**Background**

Pig farms wash every pen with high-pressure water between batches. It is slow, wet work in ammonia-laden air, and farms can't find people for it. They need a self-driving pen washing cart that works from the aisle. A worker shows it the movements for a pen once, and it then repeats them unattended.

**Goals**

- Wash floor, walls and ceiling, with the nozzle reaching 3.6 m to either side of the cart's centreline.
- Work over pen fronts 1.1 m high, in rooms with ceilings as low as 2.4 m.
- Follow a straight wall or pen front by itself at 10 m/min or more, up to 40 m from the washer.
- Run 48 hours on a charge at a mean draw of 50 W, from a 24 V supply.
- Let one person turn it round at the end of an aisle.

**Constraints**

- Aisles are 900 mm wide and doorways 2.0 m high. Parked length is at most 2.9 m, to fit the farms' trailers.
- Mass is at most 320 kg.
- Water comes from the farm's own washer at up to 210 bar, through a 3/8 inch hose with a G3/8 coupling. The nozzle has a G1/4 thread and pushes back with 60 N.
- Floors are wet and fall up to 2%. The cart must not tip in any position.
- Everything gets splashed with slurry and wash water.
- Volume is 60 a year, at a works cost of no more than €15,000 each.
- The maker is a sheet-metal and welding shop for farm equipment. It can't line-bore a large weldment, its press brake can't fold deep, narrow channels, and there is no money for moulds.

---

**Reaching over a pen front from a 900 mm aisle**

The nozzle has to get 3.6 m out, yet the cart parks within 2.9 m. A folding arm with two 1.8 m links would park easily. With its tip 1 m out, though, the elbow stands √(1.8² − 0.5²) = 1.73 m above the shoulder, and that hits a 2.4 m ceiling. So I choose a telescope on a slewing column, with a swinging lance at its tip.

A single sliding stage would need 965 mm of stroke and leave under 430 mm inside the outer tube. Two stages of 690 mm leave about 570 and 540 mm between the guide pads. Reach becomes 1,525 + 1,380 + 1,110 = 4,015 mm.

The boom pivots 1,350 mm above the floor. Level, its cover clears a 1.1 m pen front by about 260 mm, and parked, the head stays at 1,710 mm, under the doorway.

**Keeping a narrow cart upright**

This is the hardest problem. The wheels stand only 297 mm either side of centre. With the boom run out, a jet aimed straight up leaves the lance 3.3 m out and tips the cart with 60 × (3.3 − 0.3) = 180 N m, or about 200 if it slants back over the cart. I estimate that the weights leave only about 280 N m on the worse side.

Mass must therefore sit low. Two 12 V, 120 Ah lead-acid batteries, 72 kg together, lie on the deck, 22 mm to the left to balance the drives. Lithium would be lighter and dearer, and I would have to add ballast. They hold 24 × 120 = 2,880 Wh against the 2,400 Wh needed.

That margin is still too thin, so the controller adds a rule: with the nozzle more than 3.3 m to either side, the valve opens only while the jet points level or down. Alone, that would still allow a jet that slants back from a nozzle 2.9 m out, which leaves only about 280 − 200 = 80 N m, and a 2% fall takes part of that. So in every pose the controller also sums weights, jet and a 2% fall, and keeps the valve shut wherever they leave less than 140 N m. A tilt sensor must stop boom and jet at 3.5°, but isn't in the model yet.

**Chassis, travel and turning**

Slurry decides for 304 stainless. At 60 a year, laser-cut, folded and welded sheet needs no tooling. The deck is 3 mm with folded rims, and 5 mm channels under it carry the axle bearings.

Steering by sensors would add drives and cost. Instead two unsprung guide wheels run along the wall, on arms pinned by hand in 3.5° steps. One motor drives both axles by roller chain.

Rolling and a 2% fall take 320 × 9.81 × 0.05 = 157 N, and dragging a full hose about 86 N more. That is 243 × 0.1625 = 39 N m, against 60 rated. With all the weight on two wheels, the 25 mm axle sees about 74 MPa: 1,570 N on a 72 mm overhang.

The axles don't steer, so a pedal toggle presses a wheel down near the middle of the cart and lifts it about 9 mm. The toggle locks past dead centre.

**Column and boom**

A slewing ring wants a machined seat. Two self-aligning 2212 bearings, 276 mm apart, tolerate a welded frame that hasn't been line-bored. If the boom jams, the lift actuator's 7 kN and the 1.2 kN of a gas spring beside it, on a lever of up to 145 mm, give 1,190 N m. That puts 4.3 kN on each bearing, and 92 MPa at the foot of the 70 × 4 mm column.

The boom needs most force when raised 55°, where the lever shrinks to 72 mm. Weight gives about 550 N m when level, and a jet square to the boom adds 60 × 3.3 = 198 at any angle, so the force is (550 × cos 55° + 198) / 0.072 = 7.1 kN. That is just over the self-locking actuator's 7 kN, so in that pose it relies on the gas spring's 1.2 kN.

The nozzle is bent 25° from the lance, so the jet pushes sideways with at most 60 × sin 25° = 25 N. At 4.0 m that is 102 N m on the tower, and a 2% fall adds about 11. The slew drive is rated 110 and its clutch slips at about 300. It is a shade over its rating in that one pose, so the controller must keep a sideways jet within 3.6 m: 25 × 3.6 + 11 = 101 N m.

The outer tube is stainless, 60 × 100 mm. The two moving tubes are hard-anodised aluminium, because their weight counts at full reach. They slide on acetal corner pads with shims behind them. A lead screw moves the middle tube, and two wire ropes move the inner one twice as far. Raised 55°, that takes 2 × (13 × 9.81 × sin 55° + 60) plus about 32 N for the middle stage, or 361 N before friction. The drive gives 650 N; whether the 289 N left overcome the loaded pads' friction must be worked out. Its screw is too steep to lock, so the motor has a wrap-spring brake.

The boom's cover is 161 mm deep and 120 mm wide, too deep for the brake. I make it in two halves, lapped and spot-welded.

**Lance, nozzle and water**

The sideways jet asks 25 × 1.11 = 28 N m of the lance's worm gearbox, and the lance's own weight about 17 more. The gearbox is rated 60. A hollow shaft takes the water through it. A second gearmotor turns the nozzle about the lance. The jet's line crosses that axis, so this drive works against little more than friction.

At 210 bar the thin place is the reel's hollow shaft, where a keyway leaves 2 mm of wall over the 13 mm bore. Taken as a tube of that wall, it has a hoop stress of 21 × (8.5² + 6.5²) / (8.5² − 6.5²) = 80 MPa.

The hose rides on a powered reel. Its coil is 93 mm deep and 148 wide, which holds 93 × 148 / 17² = 48 turns of 1.05 m, or 50 m. Winding in the full hose starts on a nearly bare drum and takes 86 N × 0.13 m = 11 N m, against 20 rated.

**What I buy, and how the leads get across the joints**

Motors, gearboxes, actuator, swivels, valve, wheels and chain are catalogue types or built to order from them. All motors are brushed 24 V, and one 80 W type does both lance and nozzle. The small motors get printed PETG boots, since moulds are ruled out. The drive board is our own, with seven fused bridges. The stop button opens the contactor and the water valve closes.

The tower harness twists over 0.95 m between its grips for 200° each way, or 211° per metre; I specify cable good for 360°. In the boom, the hose runs in one energy chain and the leads in another.

**Building and servicing it**

The chassis is welded first. The column is then lowered through its bearings, and gear, nut and pinion follow from below. Running gear, reel, electrics and hood come next. The telescope is built on a bench and pinned to the column, and the lance, the road wheels and the guide arms go on last.

The pads at each tube's mouth are screwed in from outside, so they can be changed without drawing the tubes. The hood opens forward, with the tower at 0° and the marker sensor's lead unplugged.

**Check against the brief**

- Reach: met for floor and walls, 4.0 m.
- Ceilings: met in part. Beyond 3.3 m out the jet can't point upward, and for some way inside that it can't point straight up either, as 280 − 180 = 100 N m is less than the 140 that the controller keeps in hand. That whole strip must be washed at a slant from further in. I have yet to ask the buyer whether that will do; if not, the cart needs ballast.
- Pen front 1.1 m and ceiling 2.4 m: met; with the boom level the cart stands under 1.7 m. An upright lance would reach 2.54 m, so under the lowest ceilings it has to work at a slant.
- Speed: met, 70°/s on a 325 mm wheel gives 11.9 m/min.
- Following the wall: to be tested. The guide wheels hold the cart off the wall, but only its heading brings it back if it drifts away. The front one therefore stands 143 mm further in than the rear one, which over the 2,080 mm between them turns the nose 3.9° towards the wall; for running backwards the arms must be pinned the other way about. Trials on the first cart have to show whether that angle is right, and what the scrubbing tyres take from the drive.
- Distance: met, with 50 m of hose.
- Running time: met with new batteries, at 83% discharge. Cycling that deep shortens battery life, and once they hold under 83% they must be replaced.
- 24 V supply: met.
- Learning a pen: not shown; the joystick socket, encoders and marker sensor still need the controller's software.
- Turning by one person: to be tested. The tread needs about 460 N, which is heavy, so the pedal needs a longer arm.
- Aisle: met, 816 mm with the rear guide wheel out.
- Doorway: met, 1.71 m.
- Parked length: met, 2.57 m.
- Mass: met on paper. My tally of parts comes to 285 kg, and I specify that, but the cart must still be weighed.
- 210 bar: to be tested. Pipes and shafts see up to 80 MPa, where 304 yields at about 200, but the keyway's notch has yet to be added; supply hose, swivels, valve and nozzle are rated 250 bar or more. A burst could injure anyone near the cart, so I specify the elbows, the small fittings and the hoses between reel and boom for 250 bar too, even if they cost more. The joined line still has to hold its pressure on the first cart.
- Threads: met, G3/8 and G1/4.
- Tipping: to be tested. The controller keeps 140 N m in hand, at the price that more of the ceiling has to be washed with the jet slanting away from the cart. But its sum rests on my estimate of the weights, so the first cart has to show that they do leave 280 N m, or ballast must be added. Tipping over the rear axle, only 205 mm behind the column, still needs its own sum.
- Slurry and wash water: to be tested, above all the printed boots. Ammonia can crack the brass of valve and lance bend, so both must become stainless.
- Cost: not costed; quotes and hours must still be set against €15,000. Sheet work without tooling, lead-acid batteries, hand-set guides and shared motor types serve it.

One more limit: 60 N straight across a level lance would ask over 80 N m of its gearbox, above its rating but under the clutch's 110. The 25° bend spares it that. After any slip the lance must be zeroed again.

design.py (build123d, millimetres) builds the pieces and their assembly, and ends with product, the parts list, where each made piece names the folder of its shop programs. Its other words: bodies: what moves as one, the first standing still; joins: how the copies of a body hold; joints: a tree, each at 0 in the pose drawn; stops: copies that meet at the end of a range; loops: pins that close a linkage; couples: gears, screws, belts and cables; rolls: how it runs on the floor; springs: their two ends; cables: drawn only; order: each copy with the way it comes from, and how far; show: about six seconds of the product at work; along: threaded on before the wire is fixed; yearly: how many are made in a year; spec: the ratings, loads, sizes and flows of such a product; drives: what moves each axis; tools: tool points with their payload. Part 1 of 6:

FILE: design.py
"""Pen washing robot: a battery cart with a slewing column, a telescopic boom and a high-pressure lance.

x is the cart's left, y its rear, z up; the origin lies on the floor under the front axle.
"""
from math import acos, asin, atan2, cos, degrees, dist, hypot, pi, radians, sin, tan

from build123d import *


LEFT, RIGHT, REAR, FRONT, UP, DOWN = (1, 0, 0), (-1, 0, 0), (0, 1, 0), (0, -1, 0), (0, 0, 1), (0, 0, -1)
SIDES = (1, -1)
CUT = Mode.SUBTRACT
CROSS = Plane(origin=(0, 0, 0), x_dir=RIGHT, z_dir=REAR)


def at(point, axis=UP, x=None):
    """A place whose z points along axis."""
    return Location(Plane(origin=point, x_dir=x, z_dir=axis))


def polar(radius, angle):
    return radius * cos(radians(angle)), radius * sin(radians(angle))


def spot(frame, *point):
    """A point of a link, in the coordinates that the link is placed in."""
    return tuple((frame * Pos(*point)).position)


def way(frame, direction):
    return tuple(Vector(spot(frame, *direction)) - frame.position)


# ---------------------------------------------------------------- stock and standards
SHIM_T, COVER_T, SKIN, SHEET, LUG_T, PLATE, SLAB = 0.5, 1, 1.5, 3, 4, 5, 6
BEND_R = {SHIM_T: 2.5, COVER_T: 1, SKIN: 1.5, SHEET: 4, PLATE: 6.5}
G14, G38, PIPE_PITCH = 13.16, 16.66, 1.337  # ISO 228 pipe threads G1/4 and G3/8
PORT_DEPTH, WATER_BORE, WATER_BAR = 12, 8, 210
PITCH = {3: 0.5, 4: 0.7, 5: 0.8, 6: 1, 8: 1.25, 10: 1.5, 12: 1.75, 16: 2, G14: PIPE_PITCH, G38: PIPE_PITCH}
CLEAR = {3: 3.4, 4: 4.5, 5: 5.5, 6: 6.6, 8: 9, 10: 11, 12: 12.5, 16: 16.5, 20: 20.5, 22: 22.5}
CORE = {3: 2.5, 4: 3.3, 5: 4.2, 6: 5, 8: 6.8, 10: 8.5, 12: 10.2, 16: 14, G14: 11.8, G38: 15.5}
CLINCH_HOLE, RIVET_NUT_D = 6.4, 6  # for M5 clinch nuts and M4 rivet nuts
STUD_FLANGE, STUD_HOLE = (7.5, 1), 8  # of an M6 weld stud, ISO 13918 PT, and the hole that passes it
FOAM_T, FOAM_SQUEEZED = 5, 3.4
KEY_W, KEY_H, KEY_L, KEY_SEAT = 8, 7, 32, 4  # DIN 6885 A 8 x 7 x 32
HUB_KEY = (KEY_W, KEY_H, 50)  # DIN 6885 A, for the lance
SHAFT_D = 25  # axles and reel shaft share their bearings and keys
FLANGE_BOLTS, FLANGE_T, INSERT_L = 99, 14, 36  # two-bolt flange bearing, size 205
INSERT_SCREW = at((SHAFT_D / 2 + 5, 0, 31.5), LEFT)
CHAIN_PITCH, ROLLER_D, TOOTH_W = 12.7, 8.5, 7.2  # ISO 08B
AXLE_TEETH, MOTOR_TEETH, SPROCKET_SCREW_Z = 20, 12, 15
SLEEVE_D, LONG_SLEEVE, SHORT_SLEEVE, WASHER_T = 16, 20.5, 6.5, 2
LUG_BASE, LUG_RISE = 60, 35

# ---------------------------------------------------------------- chassis and wheels
WHEEL_D, WHEEL_W, WHEEL_X, WHEELBASE = 325, 85, 297, 755
AXLE_Z, AXLES_Y, AXLE_HALF = WHEEL_D / 2, (0, WHEELBASE), 317
RIM_D, TREAD_KNOBS = 184, 34
DECK_Z, DECK_HALF, DECK_FRONT, DECK_REAR, FRONT_RIM, SIDE_RIM = 222, 236, -139, 990, 40, 60
FLOOR = DECK_Z + SHEET
CARRIER_HALF, CARRIER_W, CARRIER_DROP = 210, 140, 97
RING_D, RING_L, RING_X = 40, 16, CARRIER_HALF + INSERT_L + 1  # DIN 705 B: each hub is clamped against a pinned ring, clear of the bearing
RING_PIN, HUB_IN, HUB_OUT = at((0, RING_D / 2, RING_L / 2), REAR), RING_X + RING_L, AXLE_HALF + 1
LINK_CHAIN_X, DRIVE_CHAIN_X, CHAIN_TAKE_UP = -172, -138, 5
WHEEL_KEYS_X = (281, -281)
SPROCKET_KEYS_X = (LINK_CHAIN_X + 10, DRIVE_CHAIN_X + 10)
TRAVEL_MOTOR = at((-89, WHEELBASE, FLOOR + SHIM_T))  # more shims under its foot take up the drive chain
TRAVEL_SHAFT_Z, TRAVEL_FOOT_T, TRAVEL_BOLTS = 63, 8, (28, 58)
TRAVEL_FEET = [at((sx * TRAVEL_BOLTS[0], sy * TRAVEL_BOLTS[1], TRAVEL_FOOT_T)) for sx in (-1, 1) for sy in (-1, 1)]
CHAIN_SLOT = (22, 96)
BELLY_X, BELLY_Y, BELLY_Z = (-203, -88), (-75, WHEELBASE + 75), 104  # the chains' guard under the deck
BELLY_SLOT, BELLY_LIP_Z = 34, 145
BELLY_STUDS = [at((x, y, DECK_Z), DOWN) for x in (-182, -150) for y in (BELLY_Y[0] - 13, BELLY_Y[1] + 13)]
# The link chain's lower run slides on a strip in the guard, and its upper run on a slipper round the rock shaft
STRIP_L, STRIP_W, STRIP_H, SLIPPER_D, SLIPPER_L = 620, 15, 10, 44, 30
STRIP, STRIP_SCREWS = at((LINK_CHAIN_X, WHEELBASE / 2, BELLY_Z + SKIN)), [at((0, y, -SKIN), DOWN, REAR) for y in (-260, 0, 260)]
BATTERY, BATTERY_GAP, BATTERY_FRONT = (330, 172, 240), 1.5, -66
BATTERY_X, RAIL_H = 22, 22  # the batteries stand to the left, against the drives on the right
BATTERY_POST_D, BATTERY_POST_H, BATTERY_POST_X, BOOT_SPOUT = 18, 16, 135, 34
BATTERY_REAR = BATTERY_FRONT + 2 * BATTERY[1] + BATTERY_GAP
BATTERIES_Y = (BATTERY_FRONT + BATTERY[1] / 2, BATTERY_REAR - BATTERY[1] / 2)
STRAP_W, STRAP_FOOT, STRAPS_X = 40, 34, (BATTERY_X + 70, BATTERY_X - 70)
STRAP_STUDS_Y, STRAP_Z = (BATTERY_FRONT - 24, BATTERY_REAR + 24), BATTERY[2] + FOAM_SQUEEZED
DECK_UNITS = [at((x, y, FLOOR)) for x, y in ((100, 650), (-60, 385), (70, 385), (70, 430), (70, 340))]
VALVE, CONTACTOR, FUSE, FEED_FUSE, CHARGE_FUSE = DECK_UNITS
# Each lead reaches its stud through a sealed neck in the unit's lid: the stud's place, and the lead's diameter
CONTACTOR_LEADS = [(Pos(x, y, 72), 6) for x, y in ((-14, 0), (14, -8), (14, 8))]
FUSE_LEADS, NECK_H = [(Pos(x, 0, 32), d) for x, d in ((22, 8), (-22, 6), (-8, 6))], 18
SMALL_FUSE_LEADS = [(FUSE_LEADS[0][0], 5), FUSE_LEADS[1]]
FOOT_SCREWS = [at((x, 0, -SHEET), DOWN) for x in (-16, 16)]

WALL_LEAN, WALL_FOOT_Y, WALL_HALF, WALL_FLANGE = 29, 981, 235, 30  # the wall closes the hood's rear
WALL = Pos(0, WALL_FOOT_Y, FLOOR) * Rot(90 + WALL_LEAN, 0, 0) * Rot(0, 180, 0)
MAIN_SWITCH, MOTOR_WAY = at((195, 370, SHEET)), at((195, 150, SHEET))
DESK_WAY, CHARGE_WAY, CLUTCH_WAY, HOSE_WAY = (at((x, 268, SHEET)) for x in (-140, -118, 134, 195))
SMALL_WAY_D, LARGE_WAY_D, BUSH_SHANK = 12, 32, 8  # a large hole passes a hose end or a plug, and its bush is slit
GROMMET_D, LARGE_GLAND_THREAD = {SMALL_WAY_D: 13, LARGE_WAY_D: 34}, 15
SWITCH_LEADS, SWITCH_BACK = [at((x, 0, -46), DOWN) for x in (-5, 5)], 60
GUSSET_TOP, GUSSET_TOE = 480, 850

# ---------------------------------------------------------------- hood
HOOD_HALF, HOOD_TOP_HALF, HOOD_TOP, SHOULDER_Z, CREASE_Z = 240, 104, 781, 597, 274
NOSE_Y, BROW_Y, CROWN_Y, LIP_Y, HOOD_REAR_Y = -141.5, -43, 432, 471, 762
HINGE_Y, HINGE_Z, HINGE_L, HOOD_OPEN = -147, 224, 260, 70
RESTS_Y = (235, 590)
# The hood shuts on foam seals; their laps lead the water that comes through its seams down behind the wall
SHOULDER_LEAN = degrees(atan2(HOOD_HALF - SKIN - HOOD_TOP_HALF, HOOD_TOP - SHOULDER_Z))
SHOULDERS = [Pos(s * HOOD_TOP_HALF, 0, HOOD_TOP) * Rot(0, -s * SHOULDER_LEAN, 0) * at((0, 0, 0), LEFT, REAR) for s in SIDES]  # y runs up the slope
LAP_FRONT, LAP_W, LAP_RIM, LAP_L, HOOD_SEAL_W = 452, 20, 4, 228, 10
LATCH, LATCH_D, LATCH_PULL = at((-HOOD_HALF, 480, 252), RIGHT, UP), 8, 8  # its pin snaps into the deck's rim
HOOD_SWITCH = at((SHEET - DECK_HALF, 550, 252), LEFT)  # it sees the shut hood through the rim
HOOD_SLOPE = degrees(atan2(HOOD_TOP - SHOULDER_Z, CROWN_Y - BROW_Y))
NOSE_LEAN = degrees(atan2(BROW_Y - NOSE_Y, SHOULDER_Z - CREASE_Z))
HANDLE = Pos(0, BROW_Y, SHOULDER_Z) * Rot(HOOD_SLOPE, 0, 0) * Pos(0, 385, SKIN)
HANDLE_SCREWS = [at((x, 0, -SKIN), DOWN) for x in (-55, 55)]
MARKER_Y, MARKER_LIFT, MARKER_TUBE_D, MARKER_KNOB_X, WAND_D = 455, 8, 18, -10, 8
MARKER = at((0, MARKER_Y, HOOD_TOP + SKIN + MARKER_LIFT))
MARKER_SCREWS = [at((x, -13, SHEET)) for x in (-86, 86)]
STRUT_X = -190
STRUT_LUGS = [at((STRUT_X - 12.25, 330, FLOOR)),
              Pos(STRUT_X - 12.25, NOSE_Y, CREASE_Z) * Rot(-90 - NOSE_LEAN, 0, 0) * Pos(0, -130, 0)]

# ---------------------------------------------------------------- guide arms
GUIDE_PIVOTS_Y, GUIDE_ANGLES, GUIDE_REACH = (-45, 905), (17.5, 35), (670, 600)
QUADRANT_IN, QUADRANT_OUT, QUADRANT_R, QUADRANT_SPAN = 175, 215, 195, 70
INDEX_STEP, INDEX_HOLES, INDEX_D = 3.5, 23, 6.5
SPACER_ANGLES, SPACER_D, SPACER_L = (-66, -47, 47, 66), 12, 21
ARM_W, ARM_H, ARM_WALL, ARM_SLEEVE_END, BAR_START, BAR_W, BAR_H, CLAMP_R = 30, 20, 2, 300, 205, 25, 15, 250
ARM_TOP = DECK_Z - PLATE - 0.5
GUIDE_D, GUIDE_W, GUIDE_Z, GUIDE_HUB, GUIDE_JOURNAL, GUIDE_SPACER = 264, 84, 260, 64, 20, 45
GUIDE_SEAT = GUIDE_Z - GUIDE_HUB / 2 - ARM_TOP + ARM_WALL
GUIDE_TOP = GUIDE_SEAT + GUIDE_HUB + GUIDE_SPACER + 0.5
GUIDE_STUD_L, RELIEF_D, RELIEF_W = 19, 9.4, 3.5  # M12 with a DIN 76 relief
QUADRANTS = [Pos(0, GUIDE_PIVOTS_Y[0], 0) * Rot(0, 0, -90), Pos(0, GUIDE_PIVOTS_Y[1], 0) * Rot(0, 0, 90)]
GUIDES = [place * Rot(0, 0, s * angle) * Pos(0, 0, ARM_TOP) for place, s, angle in zip(QUADRANTS, (-1, 1), GUIDE_ANGLES)]

# ---------------------------------------------------------------- transport wheel and its pedal
ROCK = at((0, 305, 175))
ROCK_D, ROCK_JOURNAL, ROCK_BRACKET_X, BUSH_D, BUSH_L = 30, 20, 222, 24, 8
ROCK_HALF = ROCK_BRACKET_X + SLAB + 1.3
LEG_R, LEG_DROOP, CASTOR_D = 130, 30, 125
LINK_X, LINK_W, LINK_PLAY, LINK_SLOT = 208, 22, 0.25, (77, 175)
HOOK_RISE, HOOK_W, NOSE_R = 25, 26, 16  # the link's hook reaches over the nose of the pedal's lug
CRANK_X, CRANK_R, CRANK_LEAN, CRANK_W, SPRING_R = LINK_X - LINK_PLAY - SLAB, 100, 20, 32, 78
SPRING_LUG = at((CRANK_X + SLAB / 2, 58, FLOOR))
PEDAL_LUG = WALL * Pos(-LINK_X - SLAB / 2, 44, SHEET) * Rot(0, 0, 180)
PEDAL = at(spot(PEDAL_LUG, 0, 0, LUG_RISE)) * Pos(SLAB / 2 + LINK_PLAY, 0, 0)
PEDAL_R, PEDAL_LEAN, PEDAL_TOP = 50, 25, (-88, 208)
PEDAL_PIN = polar(PEDAL_R, 90 + PEDAL_LEAN)
PAD = Pos(SLAB / 2 + 6, PEDAL_TOP[0] - 10, PEDAL_TOP[1]) * Rot(90, 0, 0)
PAD_SIZE = (52, 56)

# ---------------------------------------------------------------- tower
COLUMN_Y, COLUMN_D, COLUMN_WALL, COLUMN_FOOT, COLUMN_TOP = 550, 70, 4, 850, 1292
TOWER = at((0, COLUMN_Y, 0))
TOP_Z, TOP_HALF, TOP_FRONT, TOP_REAR = 782, 101, -74, 132
SHELF_Z = 482
POST, POST_WALL, POST_LEAN, POST_TOP_R, POST_ANGLES = 30, 3, 13, 90, (30, 150, 210, 330)
POST_FOOT, POST_FOOT_Z = (76, 70), FLOOR + SLAB
BEARING_D, BEARING_OUT, BEARING_W = 60, 110, 28  # 2212-2RS: self-aligning, so the welded frame needs no line boring
HOUSING_D, HOUSING_L, HOUSING_PILOT, HOUSING_PCD, BEARING_FACE = 147, 30, 116, 132, SLAB - 1
SEAL_PLATE_HALF, SEAL_W = 64, 9  # the counterface of the V-ring, and the ring's fitted width
HOUSING_SCREWS = [at((*polar(HOUSING_PCD / 2, a), SLAB)) for a in (45, 135, 225, 315)]
HOUSINGS = [at((0, 0, TOP_Z)), at((0, 0, SHELF_Z + SLAB), DOWN)]
SPINDLE_BORE, SPINDLE_END, SPINDLE_WAIST = 45, 412, (522, 750)
MOUTH_SEAT, MOUTH_L, MOUTH_FLANGE = 50, 12, 6  # a bush in the spindle's end leads the harness in
MODULE, GEAR_TEETH, PINION_TEETH, GEAR_W, BACKLASH = 2.5, 90, 18, 18, 0.15
GEAR_Z, GEAR_HUB, PINION_Y = SHELF_Z - 34, (-19, 35), MODULE * (GEAR_TEETH + PINION_TEETH) / 2
GEAR_KEY, GEAR_KEY_SEAT, GEAR_KEY_Z = (18, 7, 50), 4.8, GEAR_Z + sum(GEAR_HUB) / 2  # DIN 6885 low form
GEAR_HUB_D, GEAR_HOLES_R, GEAR_MARK_R, GEAR_MARK_D, GEAR_KEYWAY = 78, 68, 94, 17, BEARING_D / 2 + 2.3
GEAR_BORE = [(BEARING_D / 2 + 0.02 + lead_in, z) for lead_in, z in ((1, GEAR_HUB[0]), (0, GEAR_HUB[0] + 1), (0, GEAR_HUB[1] - 1), (1, GEAR_HUB[1]))]
SLEW_MOTOR = at((0, PINION_Y, SHELF_Z + SLAB), DOWN, REAR)
PINION = Pos(0, PINION_Y, GEAR_Z - 13) * Rot(0, 0, -90 + 180 / PINION_TEETH)
WORM_SHAFT_D, SLEW_SHAFT_D, WORM_SHAFT_L = 16, 19, 52
WORM_KEYS = {WORM_SHAFT_D: (5, 3, 2.3), SLEW_SHAFT_D: (6, 3.5, 2.8)}  # DIN 6885: width, and depths in shaft and hub
WORM_SCREWS = [at((x, y, 0)) for x in (-27, 27) for y in (-27, 27)]
COLLAR_Z, COLLAR_D, COLLAR_H = 793, 92, 37
COLLAR_SCREW = at((-COLLAR_D / 2, 0, 20), RIGHT)
PIVOT_Z, CHEEK_X, CHEEK_T, CHEEK_R = 1350, 26.5, 10, 20
PIVOT_D, PIVOT_SEAT, PIVOT_FLANGE, PIVOT_PLAY, BOSS_D = 20, 23, 1.5, 0.5, 32
BOSS_HALF, PIVOT_HALF, PIVOT_HEAD, PIVOT_FLATS = CHEEK_X - PIVOT_FLANGE - PIVOT_PLAY, CHEEK_X + CHEEK_T + PIVOT_PLAY, 6, 27
BOSS_SCREW = at((-BOSS_D / 2, 0, 0), RIGHT)
FOOT_PIN, LIFT_X, PIN_D, EYE_R, EYE_SEAT = (-50, 875), 20, 12, 14, 14
PUSH_TUBE_L, PUSH_ROD_L = 354, 293  # closed, the rod ends clear of the actuator's gear and thrust bearing
CLEVIS_GRIP, LINK_GRIP, CLIP_GROOVE, PIN_TIP = 24.3, 2 * (SLAB + LINK_PLAY), 1.25, 2.5
ELBOW = at((COLUMN_D / 2, 0, 920), LEFT, UP)
RISER_FOOT, RISER_R, RISER_OUT = 360, 27, 17  # the water pipe in the column's axis
RISER_SWIVEL = TOWER * at((0, 0, RISER_FOOT - 72), DOWN, LEFT)
RISER_INLET, ELBOW_BEND = RISER_SWIVEL * Pos(0, 0, -PORT_DEPTH - RISER_OUT), 58
RISER_LOOP_R, RISER_LOOP_CLIMB = 45, 23  # the hose from the valve
# The harness is gripped behind the swivel, bends up at HARNESS_R and lies beside the riser, where it twists with the tower
HARNESS_D, HARNESS_R, HARNESS_Y, HARNESS_Z = 14, 45, 14.5, 358
HARNESS_BRACKET = at((0, COLUMN_Y + 78, FLOOR))
HARNESS_GLAND, BRACKET_STUDS = at((0, SHEET, HARNESS_Z - FLOOR), REAR), [at((x, 28, 0)) for x in (-13, 13)]
COLUMN_BOX, COLUMN_WAY_D = at((0, COLUMN_D / 2, 1200), REAR, LEFT), 24  # over the cable's way out of the column
COLUMN_BOX_SCREWS = [at((0, y, 5)) for y in (-44, 44)]
HARNESS_PLUG_D, LEAD_PLUG_D = 26, 16  # the one for the boom's harness has 6 power and 12 signal contacts
COLUMN_BOX_PLUGS = [(at((0, 6, 30), (0, 0.6, 0.8)), HARNESS_PLUG_D), (at((-28, 0, 20), RIGHT), LEAD_PLUG_D)]  # to the boom and to the lift
SHIELD_X, SHIELD_Z = (-20, 120), (1096, 1290)
SHIELD_SCREWS = [at((0, -COLUMN_D / 2 - SKIN, z), FRONT) for z in (1115, 1275)]
PLUG_BOX = at((84, -12, TOP_Z + SLAB))
PLUG_BOX_SCREWS = [at((0, y, 6)) for y in (-36, 36)]
SENSOR_WAY = at((70, 88, SLAB))
HOSE_PARK = at((-72, 100, TOP_Z + SLAB + 26), REAR)

# ---------------------------------------------------------------- boom and telescope (y runs back from the pivot)
BOOM_RAISE, BOOM_RANGE = 5.5, (-45, 55)
BOOM = TOWER * Pos(0, 0, PIVOT_Z) * Rot(-BOOM_RAISE, 0, 0)
OUTER, MIDDLE, INNER, TUBE_WALL, TUBE_Z = (60, 100), (50, 80), (40, 60), 2.5, 71  # width and height
OUTER_R = 2 * TUBE_WALL  # the corner of a cold-formed tube, EN 10219; the two inner tubes are extruded
TUBES = BOOM * Pos(0, 0, TUBE_Z)
OUTER_Y, MIDDLE_Y, INNER_Y, STAGE = (-1310, 86), (-1360, 8), (-1477, -75), 690
SIDE_GAP, TUBE_GAP = ((big - small) / 2 - TUBE_WALL for big, small in zip(OUTER, MIDDLE))
# An angled pad in each corner of the gap guides a stage both ways, and holds it against the jet's twist.
# Its chamfer clears the tube's inside radius; the shim under it, from none to 1 mm, is picked to suit the tubes as they come and as the pads wear
PAD_W, PAD_LIP, PAD_L, PAD_SCREW, PAD_PLAY, PAD_SINK, PAD_CHAMFER = 15, 12, 30, 8, 0.3, 3.5, 2
BLOCK_L, SCREW_D, SCREW_LEAD, SCREW_L, NUT_D, SCREW_AT = 25, 16, 8, 850, 24, (6, -3)
TAIL_BLOCK, NUT_BLOCK, HEAD_BLOCK = at((0, OUTER_Y[1], 0), REAR, LEFT), at((0, -44, 0), FRONT, LEFT), at((0, INNER_Y[0], 0), FRONT, LEFT)
ROPE_BLOCK = at((0, INNER_Y[1], 0), REAR, LEFT)
MOUTH_PADS_Y, TAIL_PADS_Y = (OUTER_Y[0] + PAD_L / 2, MIDDLE_Y[0] + 43), (NUT_BLOCK.position.Y + BLOCK_L / 2, INNER_Y[1] - PAD_L / 2 - 1)
STOP_SCREWS = [at((MIDDLE[0] / 2 - PAD_SCREW, TAIL_PADS_Y[0] + y, s * OUTER[1] / 2), (0, 0, s))
               for s, y in ((1, PAD_L / 2 + 3), (-1, -STAGE - PAD_L / 2 - 3))]  # the middle tube's pads meet them
CATCH_SCREW = at((5, TAIL_PADS_Y[1] - STAGE - PAD_L / 2 - 6, MIDDLE[1] / 2))  # it holds the inner tube if a rope parts
SCREW_MOTOR, SCREW_NUT = Pos(SCREW_AT[0], -SCREW_AT[1], 0), Pos(*SCREW_AT, 0)  # on the tail block and on the nut block
TAIL_MOTOR_SCREWS = [at((x, y, 8)) for x in (-14, 14) for y in (-28, 28)]
NUT_SCREWS = [at((0, y, 6)) for y in (-20, 20)]
ROPE_D, ROPE_R, ROPE_X, ROPE_STOP = 2, 25, -8, (6, 10)  # the sheaves are 25 ropes across
SHEAVE_D, SHEAVE_W, SHEAVE_AHEAD, SHEAVE_Z = 55, 6, 22, ROPE_R - TUBE_WALL - TUBE_GAP / 2
HOLDER_X, HOLDER_Y, HOLDER_H, HOLDER_SINK = (-17, 7), (-31, 25), 25, 7
SHEAVE, SHEAVE_SLOT = at((0, -SHEAVE_AHEAD, SHEAVE_Z), LEFT), SHEAVE_D + 2 * (-HOLDER_Y[0] - SHEAVE_AHEAD) + 4
ROPE_LUG = at((0, OUTER_Y[0] + 70, MIDDLE[1] / 2 + SHEAVE_Z + ROPE_R), REAR, RIGHT)
HOLDERS = [at((0, MIDDLE_Y[0], MIDDLE[1] / 2)), Pos(ROPE_X, MIDDLE_Y[1], TUBE_WALL - MIDDLE[1] / 2) * Rot(0, 0, 180)]
HOLDER_SCREWS = [at((-11, y, HOLDER_H)) for y in (7, 19)]
ROPE_Z = (INNER[1] + TUBE_GAP) / 2, TUBE_WALL - MIDDLE[1] / 2 + SHEAVE_Z + ROPE_R, -(MIDDLE[1] + TUBE_GAP) / 2  # over, into and under the stages
ROPE_PLATE_SCREWS = [at((0, y, LUG_T)) for y in (-20, 20)]
ROPE_ANCHOR = at((0, OUTER_Y[0], ROPE_Z[2]), FRONT, LEFT)
BOOM_SENSOR, BOOM_DRAIN = at((-14, -4, OUTER[1] / 2)), at((0, 50, -OUTER[1] / 2), DOWN)
BOOM_BOX, BOOM_BOX_SIZE = at((0, -190, OUTER[1] / 2)), (100, 110, 45)
BOOM_BOX_SCREWS = [at((0, y, 5)) for y in (-24, 24)]
BOOM_BOX_PLUGS = [(at((x, s * BOOM_BOX_SIZE[1] / 2, 26), (0, s, 0)), HARNESS_PLUG_D if k == 0 else LEAD_PLUG_D)  # three to the rear, three to the front
                  for k, (s, x) in enumerate(((1, -33), (1, 5), (1, 38), (-1, -36), (-1, 0), (-1, 36)))]
# An energy chain runs on each side of the tubes: the hose's on the left, the leads' on the right
CARRIER_X, CARRIER_SPAN, CARRIER_H, CARRIER_R, CARRIER_LOW, CARRIER_SPARE = 42, 21, 19, 63, 28.5, 30
CARRIER_SEAT, CARRIER_END_L, TROUGH_Y = CARRIER_LOW + 2 * CARRIER_R, 36, (-1290, -360)
CARRIER_ENDS = [Pos(s * CARRIER_X, y, z) for y, z in ((-1255, CARRIER_LOW), (-1388, CARRIER_SEAT)) for s in SIDES]
CARRIER_BIGHT = CARRIER_ENDS[0].position.Y + CARRIER_END_L / 2 + CARRIER_SPARE + STAGE  # the spare length still lies on the trough at full reach
CARRIER_END_SCREWS = [at((0, y, 0), DOWN) for y in (-10, 10)]
# Their upper runs slide in lipped saddles: one pair on the front sheave's holder, and one on the outer tube, inside the cover's mouth
CARRIER_REST, CARRIER_LUG = at((0, HOLDER_Y[1], 0), REAR, RIGHT), at((0, OUTER_Y[0] + 40, OUTER[1] / 2), FRONT, LEFT)
REST_T, REST_PLAY, REST_LIP, REST_LIP_H, REST_CHAMFER, REST_CORNER = 15, 1, 2.5, 12, 2, 1
REST_TOP, CARRIER_GUIDE_TOP = (CARRIER_SEAT - TUBE_Z - tube[1] / 2 - 0.2 for tube in (MIDDLE, OUTER))
REST_SCREWS, CARRIER_GUIDE_SCREWS = [at((0, z, REST_T)) for z in (6.5, 18.5)], [at((x, 14, REST_T)) for x in (-6, 6)]
LIFT_PIN = (-145, 6)  # it leaves the actuator 164 mm beyond its stroke
COVER_HALF, COVER_Z, COVER_FRONT = 60, (26, 187), -1362
COVER_TAIL = ((259, COVER_Z[0]), (314, 66), (195, COVER_Z[1]))
COVER_TABS, CAP_RODS, ROD_D = [(y, 19.5) for y in (-379, -653, -1173)], [(299, 65), (197, 169)], 12
TAIL_FLOOR, TAIL_WAY = 205, at((-34, 230, COVER_Z[0]), DOWN)  # where the harness comes in
COVER_SCREWS = [at((s * COVER_HALF, y, z), (s, 0, 0)) for y, z in COVER_TABS + CAP_RODS for s in SIDES]

# ---------------------------------------------------------------- head and lance
HEAD_Y, HEAD_Z, LANCE_ANGLE, ARM_SWEEP = -1525, 81, 23.5, 315
HEAD = BOOM * Pos(0, HEAD_Y, HEAD_Z)
LANCE = HEAD * Rot(LANCE_ANGLE + BOOM_RAISE, 0, 0)
GEARBOX_HALF, GEARBOX_Y, GEARBOX_Z, WORM_Y, ADAPTER_T = 39, (-68, 38), (-48, 52), -40, 12  # size 040
HEAD_T, HEAD_PLATE = 10, at((0, GEARBOX_Y[1], TUBE_Z - HEAD_Z), FRONT, LEFT)  # its front face, in line with the tubes
HEAD_SCREWS = [at((x, GEARBOX_Y[1] + HEAD_T, z), REAR) for x in (-33, 33) for z in (-20, 42)]
SPIGOT_SCREWS = [at((x, y, 0)) for x in (-8, 8) for y in (-19, 19)]
CARRIER_SCREWS = [at((x, GEARBOX_Y[1] + HEAD_T + SHEET, 29), REAR) for x in (-9, 9)]
ADAPTER_SCREWS = [at((x, y, GEARBOX_Z[1] + ADAPTER_T)) for x, y in ((-33, -62), (33, -62), (33, 20))]
GUARD_BOLTS = [at((x, GEARBOX_Y[0] - SKIN, -34), FRONT) for x in (0, 26)]
ARM_MOTOR = at((0, WORM_Y, GEARBOX_Z[1] + ADAPTER_T), DOWN, (*polar(1, 130), 0))
# Each rotary union floats on its stem, whose hexagon stands in the open; its fork lies loosely round a spacer that only stops it turning
UNION_GAP, UNION_NOSES, FORK_T, FORK_W, STOP_D, STOP_L, STOP_R = 22, (33, 10.5), 7, 14, 11, 28, 31
ARM_UNION = at((-GEARBOX_HALF - 2 - UNION_GAP, 0, 0), RIGHT, UP)
ARM_SHAFT_D, ARM_SHAFT_END, WHEEL_HUB_D = 24, ARM_UNION.position.X + UNION_NOSES[1], 36
UNION_STOP = at((STOP_R, 0, -UNION_GAP))  # from a union to its spacer's seat
FOLDED = 90 - LANCE_ANGLE - BOOM_RAISE
FLAG_R, FLAG_HUB_R, FLAG_T = 24, 18, 10  # the lance's home switch sees the flag when the lance is folded
FLAG_SCREW, LANCE_SENSOR = at((FLAG_R, 0, FLAG_T / 2), LEFT), at((-48.5, GEARBOX_Y[1] + HEAD_T, 0), REAR)
WIPER_SCREWS = [at((*polar(26, a), 0)) for a in (180, 60, 300)]
WIPER_CASE_R, WIPER_CAN_D, WIPER_CAN, WIPER_CAN_X, WIPER_Z, COVER_WALL = 32, 52, (12, -29.5), (43, 146), (-55.5, -8), 2.5
WIPER_AXIS, WIPER_FLANGE, DUCT_W = at((0, *WIPER_CAN), LEFT, FRONT), 40, 7.5
DUCT_MOUTH = Pos((WIPER_CAN_D + DUCT_W) / 2, 0, WIPER_CAN_X[1] + BUSH_SHANK)  # a bush seals it round the lead
COVER_SEAM, WEEP_D = WIPER_Z[0] + 6, 2
# The lance stands far enough out to pass the boom's cover and its screws by 10 mm
SUPPORT_X, SUPPORT_D, SUPPORT_WALL, SUPPORT_Z, PIPE_X, HUB_END, ARM_KEY_Z = 86, 25, 2.5, (-950, -14), 116, 104, 8
WATER = LANCE * Pos(PIPE_X, 0, 0)
ANGLE_GEAR_Z, NOZZLE_INPUT_Z, NOZZLE_MOTOR_Y = (-176, -86), -145, 44
NOZZLE_MOTOR = at((0, NOZZLE_MOTOR_Y, NOZZLE_INPUT_Z), FRONT, UP)
GEAR_SCREWS = [at((x, -SUPPORT_D / 2 - SHEET, z), FRONT) for x, z in ((13, -98), (-13, -122), (-13, -160))]
STEM_Z, FLEX_Z, PIPE_Z, PIPE_D = (-204, -72), (-394, -192), (-967, -382), 14
STEM_FLAT_Z = ANGLE_GEAR_Z[0] - 6
LANCE_PLUG = BOOM * at((PIPE_X - 10, -1408, 163), (0, 1, -0.15))
LANCE_PIPE_D, LANCE_PIPE_WALL = 13.5, 2.5
TIP_Z, TIP_W, TIP_BOLTS_Z = (-950, -895), 30, (-908, -937)
NOZZLE_SLANT, NOZZLE_TURN, NOZZLE_L, BEND_Z = 25, 45, 100, -1003
NOZZLE = Pos(0, 0, BEND_Z) * Rot(0, 0, NOZZLE_TURN) * Rot(180 - NOZZLE_SLANT, 0, 0) * Pos(0, 0, 20)

# ---------------------------------------------------------------- uprights, reel and boxes
UPRIGHT_LEAN, UPRIGHT_X, UPRIGHT_IN = 37, 160, 108
UPRIGHTS = Pos(0, 1254, 1032) * Rot(-UPRIGHT_LEAN, 0, 0)  # z runs up the front face, y back from it
HANDLEBAR, HANDLEBAR_D, HANDLEBAR_HALF, GRIP_L = (22, 6), 22, 302, 116
PANEL_HALF, PANEL_Z = 116, (-102, -10)
REEL_AT, REEL_MOTOR_AT, REEL_CHAIN_X, REEL_TAKE_UP = (57.5, -404), (70, -580), -116, 6
REEL = at(spot(UPRIGHTS, 0, *REEL_AT))
REEL_D, DRUM_D, DRUM_HALF, REEL_DISH, REEL_HUB_D, REEL_SHAFT_HALF = 536, 240, 75, 10, 150, 155
HOSE_D, COIL_D = 17, 426  # 50 m of 3/8 inch hose
LOOP_X, LOOP_D, LOOP_RISE, LOOP_R, LOOP_END = 95, 12, 145, 38, 126
LOOP_PORT = (-2 * LOOP_R, 114)
SUPPLY_END = at((DRUM_HALF + SKIN + 0.5, *LOOP_PORT), LEFT, (0, -LOOP_PORT[1], LOOP_PORT[0]))  # the hose's inner end
SUPPLY_BEND = at((0, 0, -26), LEFT)
REEL_FLANGES = [at((s * (DRUM_HALF + SKIN), 0, 0), (s, 0, 0), (0, *LOOP_PORT)) for s in SIDES]
DISH_R, CLIP_R, CLIP_ANGLE = DRUM_D / 2 + 30, 163, 13  # where a flange's dish begins; a clip on it takes the hose's pull
DISH_SLOPE = degrees(atan2(REEL_DISH, REEL_D / 2 - SKIN - DISH_R))
CLIP_SCREW = Rot(0, 0, CLIP_ANGLE) * Pos(CLIP_R, 0, (CLIP_R - DISH_R) * tan(radians(DISH_SLOPE))) * Rot(0, -DISH_SLOPE, 0)
REEL_BEARINGS = [at((s * (UPRIGHT_X - SHEET), *REEL_AT), (-s, 0, 0), UP) for s in SIDES]
REEL_MOTOR = at((-UPRIGHT_X, *REEL_MOTOR_AT), LEFT, UP) * Rot(0, 0, 180)
UNION_PAD, UNION_WAY = at((-UPRIGHT_X - SLAB, *REEL_AT), RIGHT, REAR), 34
CHAIN_GUARD_X, CHAIN_GUARD_Z, CHAIN_GUARD_Y = (-151, -100), (-630, -325), 108
CHAIN_GUARD_SCREWS = [at((-128, 0, z), FRONT) for z in (CHAIN_GUARD_Z[0] - 13, CHAIN_GUARD_Z[1] + 13)]
SADDLES = [at((-DESK_WAY.position.X, 0, z), FRONT, LEFT) for z in (-36, -325)]
CLUTCH, SOCKET = at((-131, 0, -118), FRONT), at((-UPRIGHT_X, 30, -75), RIGHT)
CLUTCH_CABLE_D = 5
CLUTCH_RUN = UPRIGHTS * Pos(SHEET + CLUTCH_CABLE_D / 2 - UPRIGHT_X, 0, 0)  # the cable lies on the upright, clear of the chain guard
HOSE_GUIDE, HOSE_GUIDE_R, HOSE_GUIDE_L, HOSE_GUIDE_D = at((0, 80, 0), FRONT, LEFT), 50, 120, 10
LID_H, SEAL_WASHER_T, STANDOFF_D = 20, 1, 4.2
DESK_SIZE, DESK_TILT = (210, 146, 92), 22
DESK = Pos(0, 1082, 1035) * Rot(-DESK_TILT, 0, 0) * Pos(0, DESK_SIZE[1] / 2, 0)
DESK_SCREWS = [at((x, y, SKIN)) for x in (-62, 62) for y in (-40, 45)]
DESK_GLANDS = [at((s * 65, DESK_SIZE[1] / 2, 25), REAR) for s in SIDES]  # for the operator cable and the socket's lead
STOP_BUTTON, KEYPAD = at((-72, -35, 0)), at((28, 5, 0))
KEYPAD_SCREWS = [at((x, y, -SKIN), DOWN) for x in (-48, 48) for y in (-34, 34)]
CABINET_SIZE = (280, 140, 80)
CABINET = at((0, 365, SHELF_Z + SLAB))
CABINET_SCREWS = [at((x, y, SKIN)) for x in (-85, 85) for y in (-40, 40)]
# One gland for each cable
CABINET_GLANDS = dict(zip(("reel", "operator", "tower", "marker", "home", "slew", "minus", "feed", "valve", "plus", "coil", "travel"),
                          [at((x, CABINET_SIZE[1] / 2, 44), REAR) for x in range(-100, 101, 40)]
                          + [at((s * CABINET_SIZE[0] / 2, y, 44), (s, 0, 0)) for s in SIDES for y in (-40, 0, 40)]))
SMALL_GLANDS = [place for name, place in CABINET_GLANDS.items() if name != "tower"]
BOARD_SIZE, BOARD_LIFT = (250, 110, 1.6), 8
BOARD_HOLES = [(x, y) for x in (-120, 0, 120) for y in (-50, 50)]
# Where the board's terminal blocks stand: the motors' along its rear edge, the signals' along its front edge, the supplies' at its ends
BRIDGES, BRIDGE_PITCH, SIGNAL_ROW = ("travel", "reel", "lift", "telescope", "arm", "nozzle", "slew"), 33, -49
TERMINALS = {**{name: (BRIDGE_PITCH * (k - 3), 40) for k, name in enumerate(BRIDGES)}, "plus": (-116, -12), "minus": (-116, -25), "feed": (118, -24),
             **{name: (x, SIGNAL_ROW) for name, x in (("coil", -106), ("valve", -92), ("travel encoder", -72), ("marker", -52), ("home", -35),
                                                      ("slew encoder", -16), ("tower", 40), ("operator", 94))}}


# ================================================================ features
def outline(corners, plane=Plane.XY):
    """A sketch through corners (u, v), or (u, v, radius) where one is rounded."""
    with BuildSketch(plane) as sketch:
        Polygon(*[corner[:2] for corner in corners], align=None)
        for u, v, radius in (corner for corner in corners if len(corner) == 3):
            fillet(sketch.vertices().sort_by_distance((u, v, 0))[0], radius)
    return sketch.sketch


def slab(plane, corners, thickness, mode=Mode.ADD):
    extrude(outline(corners, plane), amount=thickness, dir=plane.z_dir, mode=mode)


def oblong(u0, u1, v0, v1, radius):
    return [(u0, v0, radius), (u1, v0, radius), (u1, v1, radius), (u0, v1, radius)]


def mirrored(corners):
    """The whole of an outline that is symmetric about its v axis."""
    return corners + [(-u, *rest) for u, *rest in reversed(corners)]


def block(x, y, z, mode=Mode.ADD):
    with Locations((min(x), min(y), min(z))):
        Box(*(abs(b - a) for a, b in (x, y, z)), align=Align.MIN, mode=mode)


def boss(places, d, start, end, mode=Mode.ADD):
    """A cylinder along the z of each place."""
    places = places if isinstance(places, list) else [places]
    with Locations(*[place * Pos(0, 0, (start + end) / 2) for place in places]):
        Cylinder(d / 2, abs(end - start), mode=mode)


def hole(places, d, depth, start=0):
    """A hole down the -z of each place, from start below it."""
    boss(places, d, -start, -start - depth, CUT)


def tapped(places, d, depth, start=0):
    """A blind thread, with its core drilled three pitches deeper."""
    hole(places, d, depth, start)
    hole(places, CORE[d], depth + 3 * PITCH[d], start)


def turned(profile, place=Location(), mode=Mode.ADD):
    """Revolves (radius, z) corners about the z of place."""
    revolve(place * outline(profile, Plane.XZ), Axis(place), mode=mode)


def stepped(steps, bore=0, edge=0.5):
    """The profile of a shaft from (diameter, from, to) steps, with both ends chamfered."""
    side = [(d / 2, z) for d, *ends in steps for z in ends]
    (r0, z0), (r1, z1) = side[0], side[-1]
    return [(bore / 2, z0), (r0 - edge, z0), (r0, z0 + edge), *side[1:-1], (r1, z1 - edge), (r1 - edge, z1), (bore / 2, z1)]


def hexagon(flats, start, end, place=Location()):
    slab(Plane(place * Pos(0, 0, start)), [polar(flats / 2 / cos(pi / 6), 60 * k) for k in range(6)], end - start)


def slot(place, length, width, depth, mode=CUT):
    """A round-ended slot along the x of place, down its -z."""
    with BuildSketch(Plane(place)) as sketch:
        SlotOverall(length, width)
    extrude(sketch.sketch, amount=-depth, mode=mode)


def box_tube(plane, width, height, wall, length, corner=None):
    with BuildSketch(plane) as section:
        RectangleRounded(width, height, corner or wall)
        if corner:
            RectangleRounded(width - 2 * wall, height - 2 * wall, corner - wall, mode=CUT)
        else:
            Rectangle(width - 2 * wall, height - 2 * wall, mode=CUT)
    extrude(section.sketch, amount=length)


def fold(plane, rows, thickness):
    """Folded sheet. A row is a corner (u, v) of the section on plane, and from where to where the sheet runs
    along the plane's normal at that corner. The metal lies left of the run from row to row."""
    points = [Vector(row[:2]) for row in rows]
    runs = [(b - a).normalized() for a, b in zip(points, points[1:])]
    lefts = [Vector(-run.Y, run.X) for run in runs]
    turns = [0, *(atan2(a.cross(b).Z, a.dot(b)) for a, b in zip(runs, runs[1:])), 0]
    radii = [BEND_R[thickness] + thickness * (turn > 0) for turn in turns]
    setbacks = [radius * tan(abs(turn) / 2) for radius, turn in zip(radii, turns)]
    for k, (run, left) in enumerate(zip(runs, lefts)):
        start, end = points[k] + run * setbacks[k], points[k + 1] - run * setbacks[k + 1]
        face = Plane(plane.location * at(start, left, run))
        length, (a0, b0), (a1, b1) = (end - start).length, rows[k][2:], rows[k + 1][2:]
        slab(face, [(0, a0), (length, a1), (length, b1), (0, b0)], thickness) if face.y_dir.dot(plane.z_dir) > 0 else \
            slab(face, [(0, -b0), (length, -b1), (length, -a1), (0, -a0)], thickness)
        if abs(turn := turns[k + 1]) > 1e-6:
            centre = end + left * radii[k + 1] * (1 if turn > 0 else -1)
            edge = outline([(0, a1), (thickness, a1), (thickness, b1), (0, b1)], Plane(plane.location * at(end, run, left)))
            revolve(edge, Axis(plane.from_local_coords(centre), plane.z_dir * (1 if turn > 0 else -1)), degrees(abs(turn)))


def tray(length, width, height):
    """An open box of thin sheet, folded up from its floor; the corners are welded."""
    for plane, a, b in ((CROSS, length / 2, width / 2), (Plane.YZ, width / 2, length / 2)):
        flat, wide = b - SKIN - BEND_R[SKIN], b - SKIN - 0.2
        fold(plane, [(u, v, -flat, flat) for u, v in ((-a, height), (-a, 0), (a, 0), (a, height))], SKIN)
        for s in SIDES:
            slab(plane.offset(-wide), [(s * u, v) for u, v in ((a, 4), (a, height), (a - SKIN, height), (a - SKIN, 4))], 2 * wide)


def involute_gear(teeth):
    """The outline of a 20 degree spur gear with a tooth on +x."""
    pitch = MODULE * teeth / 2
    base, tip, root = pitch * cos(radians(20)), pitch + MODULE, pitch - 1.25 * MODULE
    roll = lambda r: tan(acos(base / r)) - acos(base / r)
    half = lambda r: degrees((pi * MODULE / 2 - BACKLASH) / 2 / pitch + roll(pitch) - roll(max(r, base)))
    radii = [max(base, root) + (tip - max(base, root)) * k / 4 for k in range(5)]
    with BuildSketch() as sketch:
        with BuildLine():
            for angle in (360 * k / teeth for k in range(teeth)):
                for s in SIDES:
                    Spline(*[polar(r, angle + s * half(r)) for r in radii])
                    if root < base:
                        Line(polar(root, angle + s * half(base)), polar(base, angle + s * half(base)))
                CenterArc((0, 0), tip, angle - half(tip), 2 * half(tip))
                CenterArc((0, 0), root, angle + half(root), 360 / teeth - 2 * half(root))
        make_face()
    return sketch.sketch


def meets_wall(frame, a, b):
    """Where the line from a to b, both (y, z) of frame, meets the back of the rear wall."""
    ha, hb = (spot(WALL.inverse() * frame, 0, *p)[2] - SHEET for p in (a, b))
    return tuple(u + (v - u) * ha / (ha - hb) for u, v in zip(a, b))


def hood_edge(z):
    return HOOD_REAR_Y + (SHOULDER_Z - z) * tan(radians(WALL_LEAN))


def on_shoulder(z, depth):
    """The x at which a plane so deep under the hood's shoulder reaches z, and how far that lies up the slope."""
    lean = radians(SHOULDER_LEAN)
    up = (z - HOOD_TOP + depth * sin(lean)) / cos(lean)
    return HOOD_TOP_HALF - up * sin(lean) - depth * cos(lean), up


def beside_edge(up, behind):
    """A point of the hood's shoulder, so far up the slope and behind its rear edge."""
    return hood_edge(HOOD_TOP + up * cos(radians(SHOULDER_LEAN))) + behind, up


def post_radius(z):
    return POST_TOP_R + (TOP_Z - z) * tan(radians(POST_LEAN))


def tube_corners(size, y):
    """The four corners of a tube at station y; at each, z points up or down, and x to the side."""
    return [at((sx * size[0] / 2, y, sz * size[1] / 2), (0, 0, sz), (sx, 0, 0)) for sz in SIDES for sx in SIDES]


def pad_screws(size, y, height):
    """The pads' screws, so high above the corners of the tube that they guide."""
    return [corner * Pos(-PAD_SCREW, 0, height) for corner in tube_corners(size, y)]


def block_screws(size):
    """Screws through both side walls of a tube into the block in its end."""
    spread = 40 if size == OUTER else 8
    return [at((s * size[0] / 2, y, -BLOCK_L / 2), (s, 0, 0)) for s in SIDES for y in (-spread, spread)]


def lid_screws(size):
    return [at((x, s * (size[1] / 2 + 2), size[2] - 9), (0, s, 0)) for s in SIDES for x in (-80, 80)]


def lid_top(size):
    return Pos(0, 0, size[2] + FOAM_SQUEEZED + SKIN)


def placed(frame, places):
    return [frame * place for place in places]


def strut_between(foot, head):
    """The place of a strut whose pins lie along x, and its length."""
    return at(foot, Vector(head) - Vector(foot), LEFT), dist(foot, head)

def toggle(past):
    """How far the pedal and the transport lever have swung when the link lies so many radians past dead centre."""
    pivot = Vector(spot(ROCK.inverse() * PEDAL, 0, 0, 0)[1:])
    reach = (LINK_L ** 2 + PEDAL_R ** 2 - 2 * LINK_L * PEDAL_R * cos(past)) ** 0.5
    crank = degrees(atan2(pivot.Y, pivot.X) + acos((CRANK_R ** 2 + pivot.length ** 2 - reach ** 2) / (2 * CRANK_R * pivot.length)))
    line = pivot - Vector(polar(CRANK_R, crank))
    return 90 + PEDAL_LEAN - degrees(atan2(line.Y, line.X) - past - asin(PEDAL_R * sin(past) / reach)), 90 + CRANK_LEAN - crank


def crank_edge(lean):
    """Where the middle of the crank passes the deck's top."""
    return ROCK.position.Y - (FLOOR - ROCK.position.Z) * tan(radians(lean))


LIFT, LIFT_L = strut_between(spot(TOWER, -LIFT_X, *FOOT_PIN), spot(BOOM, -LIFT_X, *LIFT_PIN))
GAS = Pos(2 * LIFT_X, 0, 0) * LIFT
LIFT_MOTOR = Pos(-21, -4, 66) * Rot(-18, 0, 0) * at((0, 0, 0), LEFT, UP)
STRUT_PINS = [at((STRUT_X, *spot(lug, 0, 0, LUG_RISE)[1:]), LEFT) for lug in STRUT_LUGS]
STRUT, STRUT_L = strut_between(*(tuple(pin.position) for pin in STRUT_PINS))
HOOD_OPENED = Pos(0, HINGE_Y, HINGE_Z) * Rot(HOOD_OPEN, 0, 0) * Pos(0, -HINGE_Y, -HINGE_Z)
STRUT_STROKE = (STRUT_PINS[0].position - (HOOD_OPENED * STRUT_PINS[1]).position).length - STRUT_L
CRANK = ROCK * Pos(CRANK_X, 0, 0) * Rot(CRANK_LEAN, 0, 0)
CASTOR = ROCK * Rot(-LEG_DROOP, 0, 0) * at((0, LEG_R, 0), LEFT)
LINK, LINK_L = strut_between(spot(CRANK, SLAB + LINK_PLAY, 0, CRANK_R), spot(PEDAL, -SLAB - LINK_PLAY, *PEDAL_PIN))
# Pedal and link are a toggle: 460 N on the tread lift the cart 9 mm, and 10 degrees past dead centre the hook lands on the lug.
# The leg stays 20 degrees short of plumb, so that the cart's weight and any drag on the wheel pull the toggle shut.
PAST_CENTRE = asin((HOOK_RISE - NOSE_R) / PEDAL_R)
PEDAL_SWING = toggle(PAST_CENTRE)[0]
ROCK_MOST = toggle(0)[1] + 1
SPRING_ENDS = (spot(SPRING_LUG, 0, 0, LUG_RISE), spot(CRANK, SLAB / 2, 0, SPRING_R))
SPRING, SPRING_L = strut_between(*SPRING_ENDS)
SPRING_HOOKS, CRANK_EYE_D = (24.5, 29), 7  # at the lug and at the crank
SPRING_SEATS = (spot(SPRING, 0, 0, CLEAR[10] / 2), spot(SPRING, 0, 0, SPRING_L - CRANK_EYE_D / 2))  # where the hooks bear in their eyes
SPRING_BODY = round(SPRING_L - sum(SPRING_HOOKS))


# ================================================================ chassis
def make_deck():
    flat, front, rim_end = DECK_HALF - SHEET - BEND_R[SHEET], DECK_FRONT + SHEET + BEND_R[SHEET], 950
    side = [(DECK_HALF, DECK_Z, front, rim_end), (DECK_HALF, DECK_Z + SIDE_RIM, front, rim_end - 20)]
    with BuildPart() as part:
        fold(CROSS, [(-u, *rest) for u, *rest in side[::-1]] + side, SHEET)
        fold(Plane.YZ, [(u, v, -flat, flat) for u, v in ((DECK_FRONT, DECK_Z + FRONT_RIM), (DECK_FRONT, DECK_Z), (0, DECK_Z))], SHEET)
        slab(Plane.XY.offset(DECK_Z), mirrored([(flat - 6, rim_end), (flat - 6, DECK_REAR, 5)]), SHEET)
        slot(at((DRIVE_CHAIN_X, WHEELBASE, FLOOR), UP, REAR), CHAIN_SLOT[1] + 14, CHAIN_SLOT[0], SHEET)
        # The slot's ends stop the crank of the transport wheel
        ends = [crank_edge(lean) - s * CRANK_W / 2 / cos(radians(lean)) for lean, s in ((CRANK_LEAN, 1), (CRANK_LEAN - ROCK_MOST, -1))]
        block((CRANK_X - 2, CRANK_X + SLAB + 2), ends, (DECK_Z, FLOOR), CUT)
        hole(placed(TRAVEL_MOTOR, TRAVEL_FEET), CLEAR[8], 20)
        hole([frame * screw for frame in DECK_UNITS for screw in FOOT_SCREWS], CLEAR[5], SHEET)
        hole(LATCH, LATCH_D + 0.5, 10)
        hole(HOOD_SWITCH, 12, SHEET)  # M12 x 1
        hole([at((0, y, FLOOR)) for y in GUIDE_PIVOTS_Y], 18.2, SHEET)
        hole([at((0, y, FLOOR)) for y in (470, 720)], 30, SHEET)  # drains
    return part.part


def make_axle_carrier():
    low, half = DECK_Z - CARRIER_DROP, CARRIER_W / 2
    with BuildPart() as part:
        fold(CROSS, [(u, v, -half, half) for u, v in ((CARRIER_HALF, low), (CARRIER_HALF, DECK_Z), (-CARRIER_HALF, DECK_Z), (-CARRIER_HALF, low))], PLATE)
        for s in SIDES:
            slot(at((s * CARRIER_HALF, 0, AXLE_Z - 30), (s, 0, 0), UP), 92, SHAFT_D + CHAIN_TAKE_UP + 2, PLATE)
            for y in SIDES:  # the bearings slide to tension the link chain
                slot(at((s * CARRIER_HALF, y * FLANGE_BOLTS / 2, AXLE_Z), (s, 0, 0), REAR), CLEAR[10] + CHAIN_TAKE_UP, CLEAR[10], PLATE)
        slot(at((DRIVE_CHAIN_X, 0, DECK_Z), UP, REAR), CHAIN_SLOT[1] + 14, CHAIN_SLOT[0], PLATE)
        hole(placed(Pos(0, -WHEELBASE, 0) * TRAVEL_MOTOR, TRAVEL_FEET), CLEAR[8], 20)
        hole(at((0, GUIDE_PIVOTS_Y[0], DECK_Z)), 36, PLATE)
    return part.part


def make_belly_guard():
    """A trough round the travel chains, slotted for the shafts; at the axles its outer wall is a lip inside the carrier."""
    (outer, inner), (front, rear), bend, top = BELLY_X, BELLY_Y, SKIN + BEND_R[SKIN], DECK_Z - PLATE - 2
    ends = [(front - 24, DECK_Z - SKIN), (front, DECK_Z - SKIN), (front, BELLY_Z), (rear, BELLY_Z), (rear, DECK_Z - SKIN), (rear + 24, DECK_Z - SKIN)]
    section = [(inner, top), (inner, BELLY_Z), (outer, BELLY_Z), (outer, top)]
    shafts = [(inner, y, AXLE_Z) for y in AXLES_Y] + [(x, ROCK.position.Y, ROCK.position.Z) for x in (inner, outer + SKIN)]
    with BuildPart() as part:
        fold(Plane.YZ, [(y, z, outer + bend, inner - bend) for y, z in ends], SKIN)
        fold(CROSS, [(-x, z, front + bend, rear - bend) for x, z in section], SKIN)
        for x, y, z in shafts:
            slot(at((x, y, top), LEFT, UP), 2 * (top - z) + BELLY_SLOT, BELLY_SLOT, SKIN)
        for y in AXLES_Y:
            block((outer, outer + SKIN), (y - CARRIER_W / 2 - 4, y + CARRIER_W / 2 + 4), (BELLY_LIP_Z, top), CUT)
        boss(BELLY_STUDS, STUD_HOLE, 0, SKIN, CUT)
        for screw in placed(STRIP, STRIP_SCREWS):  # the strip grows more than the steel
            slot(screw, CLEAR[5] + 3, CLEAR[5], SKIN)
    return part.part


def make_wear_strip():
    """Its ramps lead the chain on from either end."""
    with BuildPart() as part:
        slab(Plane.YZ.offset(-STRIP_W / 2), mirrored([(STRIP_L / 2, 0), (STRIP_L / 2, 3), (STRIP_L / 2 - 35, STRIP_H)]), STRIP_W)
        hole(STRIP_SCREWS, 5, STRIP_H, SKIN)
    return part.part


def make_chain_slipper():
    with BuildPart() as part:
        turned(stepped([(SLIPPER_D, -SLIPPER_L / 2, SLIPPER_L / 2)], ROCK_D - 0.1, 1))
    return part.part


def make_motor_shim():
    """It slides in round two slackened bolts."""
    x, y = TRAVEL_BOLTS
    with BuildPart() as part:
        slab(Plane.XY.offset(-SHIM_T), oblong(-x - 11, x + 11, y - 14, y + 18, 2), SHIM_T)
        for s in SIDES:
            slot(at((s * x, y - 10, 0), UP, REAR), CLEAR[8] + 20, CLEAR[8], SHIM_T)
    return part.part


def make_rear_wall():
    """Its sloping edges carry the shoulder laps."""
    rise = lambda z: (z - FLOOR - SHEET * sin(radians(WALL_LEAN))) / cos(radians(WALL_LEAN))
    web, flange, top = WALL_HALF - 13, (85, 418), on_shoulder(TOP_Z, FOAM_SQUEEZED + SKIN)[0]
    knee = TOP_Z - (web - top) / tan(radians(SHOULDER_LEAN))
    with BuildPart() as part:
        fold(CROSS, [(u, v, *flange) for u, v in ((WALL_HALF, SHEET - WALL_FLANGE), (WALL_HALF, SHEET), (-WALL_HALF, SHEET),
                                                  (-WALL_HALF, SHEET - WALL_FLANGE))], SHEET)
        slab(Plane.XY, mirrored([(web, 0), (web, rise(knee), 10), (top, rise(TOP_Z))]), SHEET)
        slot(at((-LINK_X - SLAB / 2, sum(LINK_SLOT) / 2, SHEET), UP, REAR), LINK_SLOT[1] - LINK_SLOT[0], SLAB + 3, SHEET)
        hole(MAIN_SWITCH, CLEAR[22], SHEET)
        hole([MOTOR_WAY, DESK_WAY, CHARGE_WAY, CLUTCH_WAY], SMALL_WAY_D, SHEET)
        hole([Pos(s * HOSE_GUIDE_R, HOSE_GUIDE.position.Y, SHEET) for s in SIDES], HOSE_GUIDE_D + 0.2, SHEET)
        hole(HOSE_WAY, LARGE_WAY_D, SHEET)
    return part.part


def make_gusset():
    lean = tan(radians(WALL_LEAN))
    with BuildPart() as part:
        slab(Plane.YZ, [(GUSSET_TOE, FLOOR), (WALL_FOOT_Y - 12, FLOOR), (WALL_FOOT_Y - 12 * lean, FLOOR + 12),
                        (WALL_FOOT_Y - (GUSSET_TOP - FLOOR) * lean, GUSSET_TOP), (GUSSET_TOE - 25, GUSSET_TOP - 10)], SHEET)
    return part.part


def make_tower_post():
    length = (TOP_Z - POST_FOOT_Z) / cos(radians(POST_LEAN))
    level = Rot(0, POST_LEAN, 0)
    with BuildPart() as part:
        box_tube(Plane.XY.offset(-10), POST, POST, POST_WALL, length + 20)
        split(bisect_by=Plane(level), keep=Keep.TOP)
        split(bisect_by=Plane(Pos(0, 0, length) * level), keep=Keep.BOTTOM)
        hole(at((0, POST / 2, 60), REAR), 4, POST_WALL)  # vent
    return part.part


def make_post_foot():
    x, y = POST_FOOT[0] / 2, POST_FOOT[1] / 2
    with BuildPart() as part:
        slab(Plane.XY, oblong(-x, x, -y, y, 8), SLAB)
    return part.part


def make_top_plate():
    with BuildPart() as part:
        slab(Plane.XY, mirrored([(TOP_HALF, TOP_FRONT), (TOP_HALF, TOP_REAR, 5)]), SLAB)
        hole(Pos(0, 0, SLAB), HOUSING_PILOT + 0.4, SLAB)
        hole(HOUSING_SCREWS, CLEAR[8], SLAB)
        hole(placed(Pos(0, 0, -TOP_Z) * PLUG_BOX, PLUG_BOX_SCREWS), 4, 20)
        hole(SENSOR_WAY, SMALL_WAY_D, SLAB)
    return part.part


def make_shoulder_lap():
    """It runs along under the top plate's edge, and down the wall's slope, where it shows as a rim behind the hood."""
    (_, top), (_, step) = (on_shoulder(z, FOAM_SQUEEZED) for z in (TOP_Z, HOOD_TOP - FOAM_SQUEEZED))
    plate = COLUMN_Y + TOP_FRONT
    rim = WALL_FOOT_Y + SHEET / cos(radians(WALL_LEAN)) - hood_edge(FLOOR) + LAP_RIM
    with BuildPart() as part:
        slab(Plane.XY.offset(-SKIN / 2), [(LAP_FRONT, -LAP_W), (LAP_FRONT, step), (plate, step), (plate, top), beside_edge(top, rim),
                                          (*beside_edge(-LAP_L, rim), 2), beside_edge(-LAP_L, -LAP_W), (*beside_edge(-LAP_W, -LAP_W), 10)], SKIN)
    return part.part
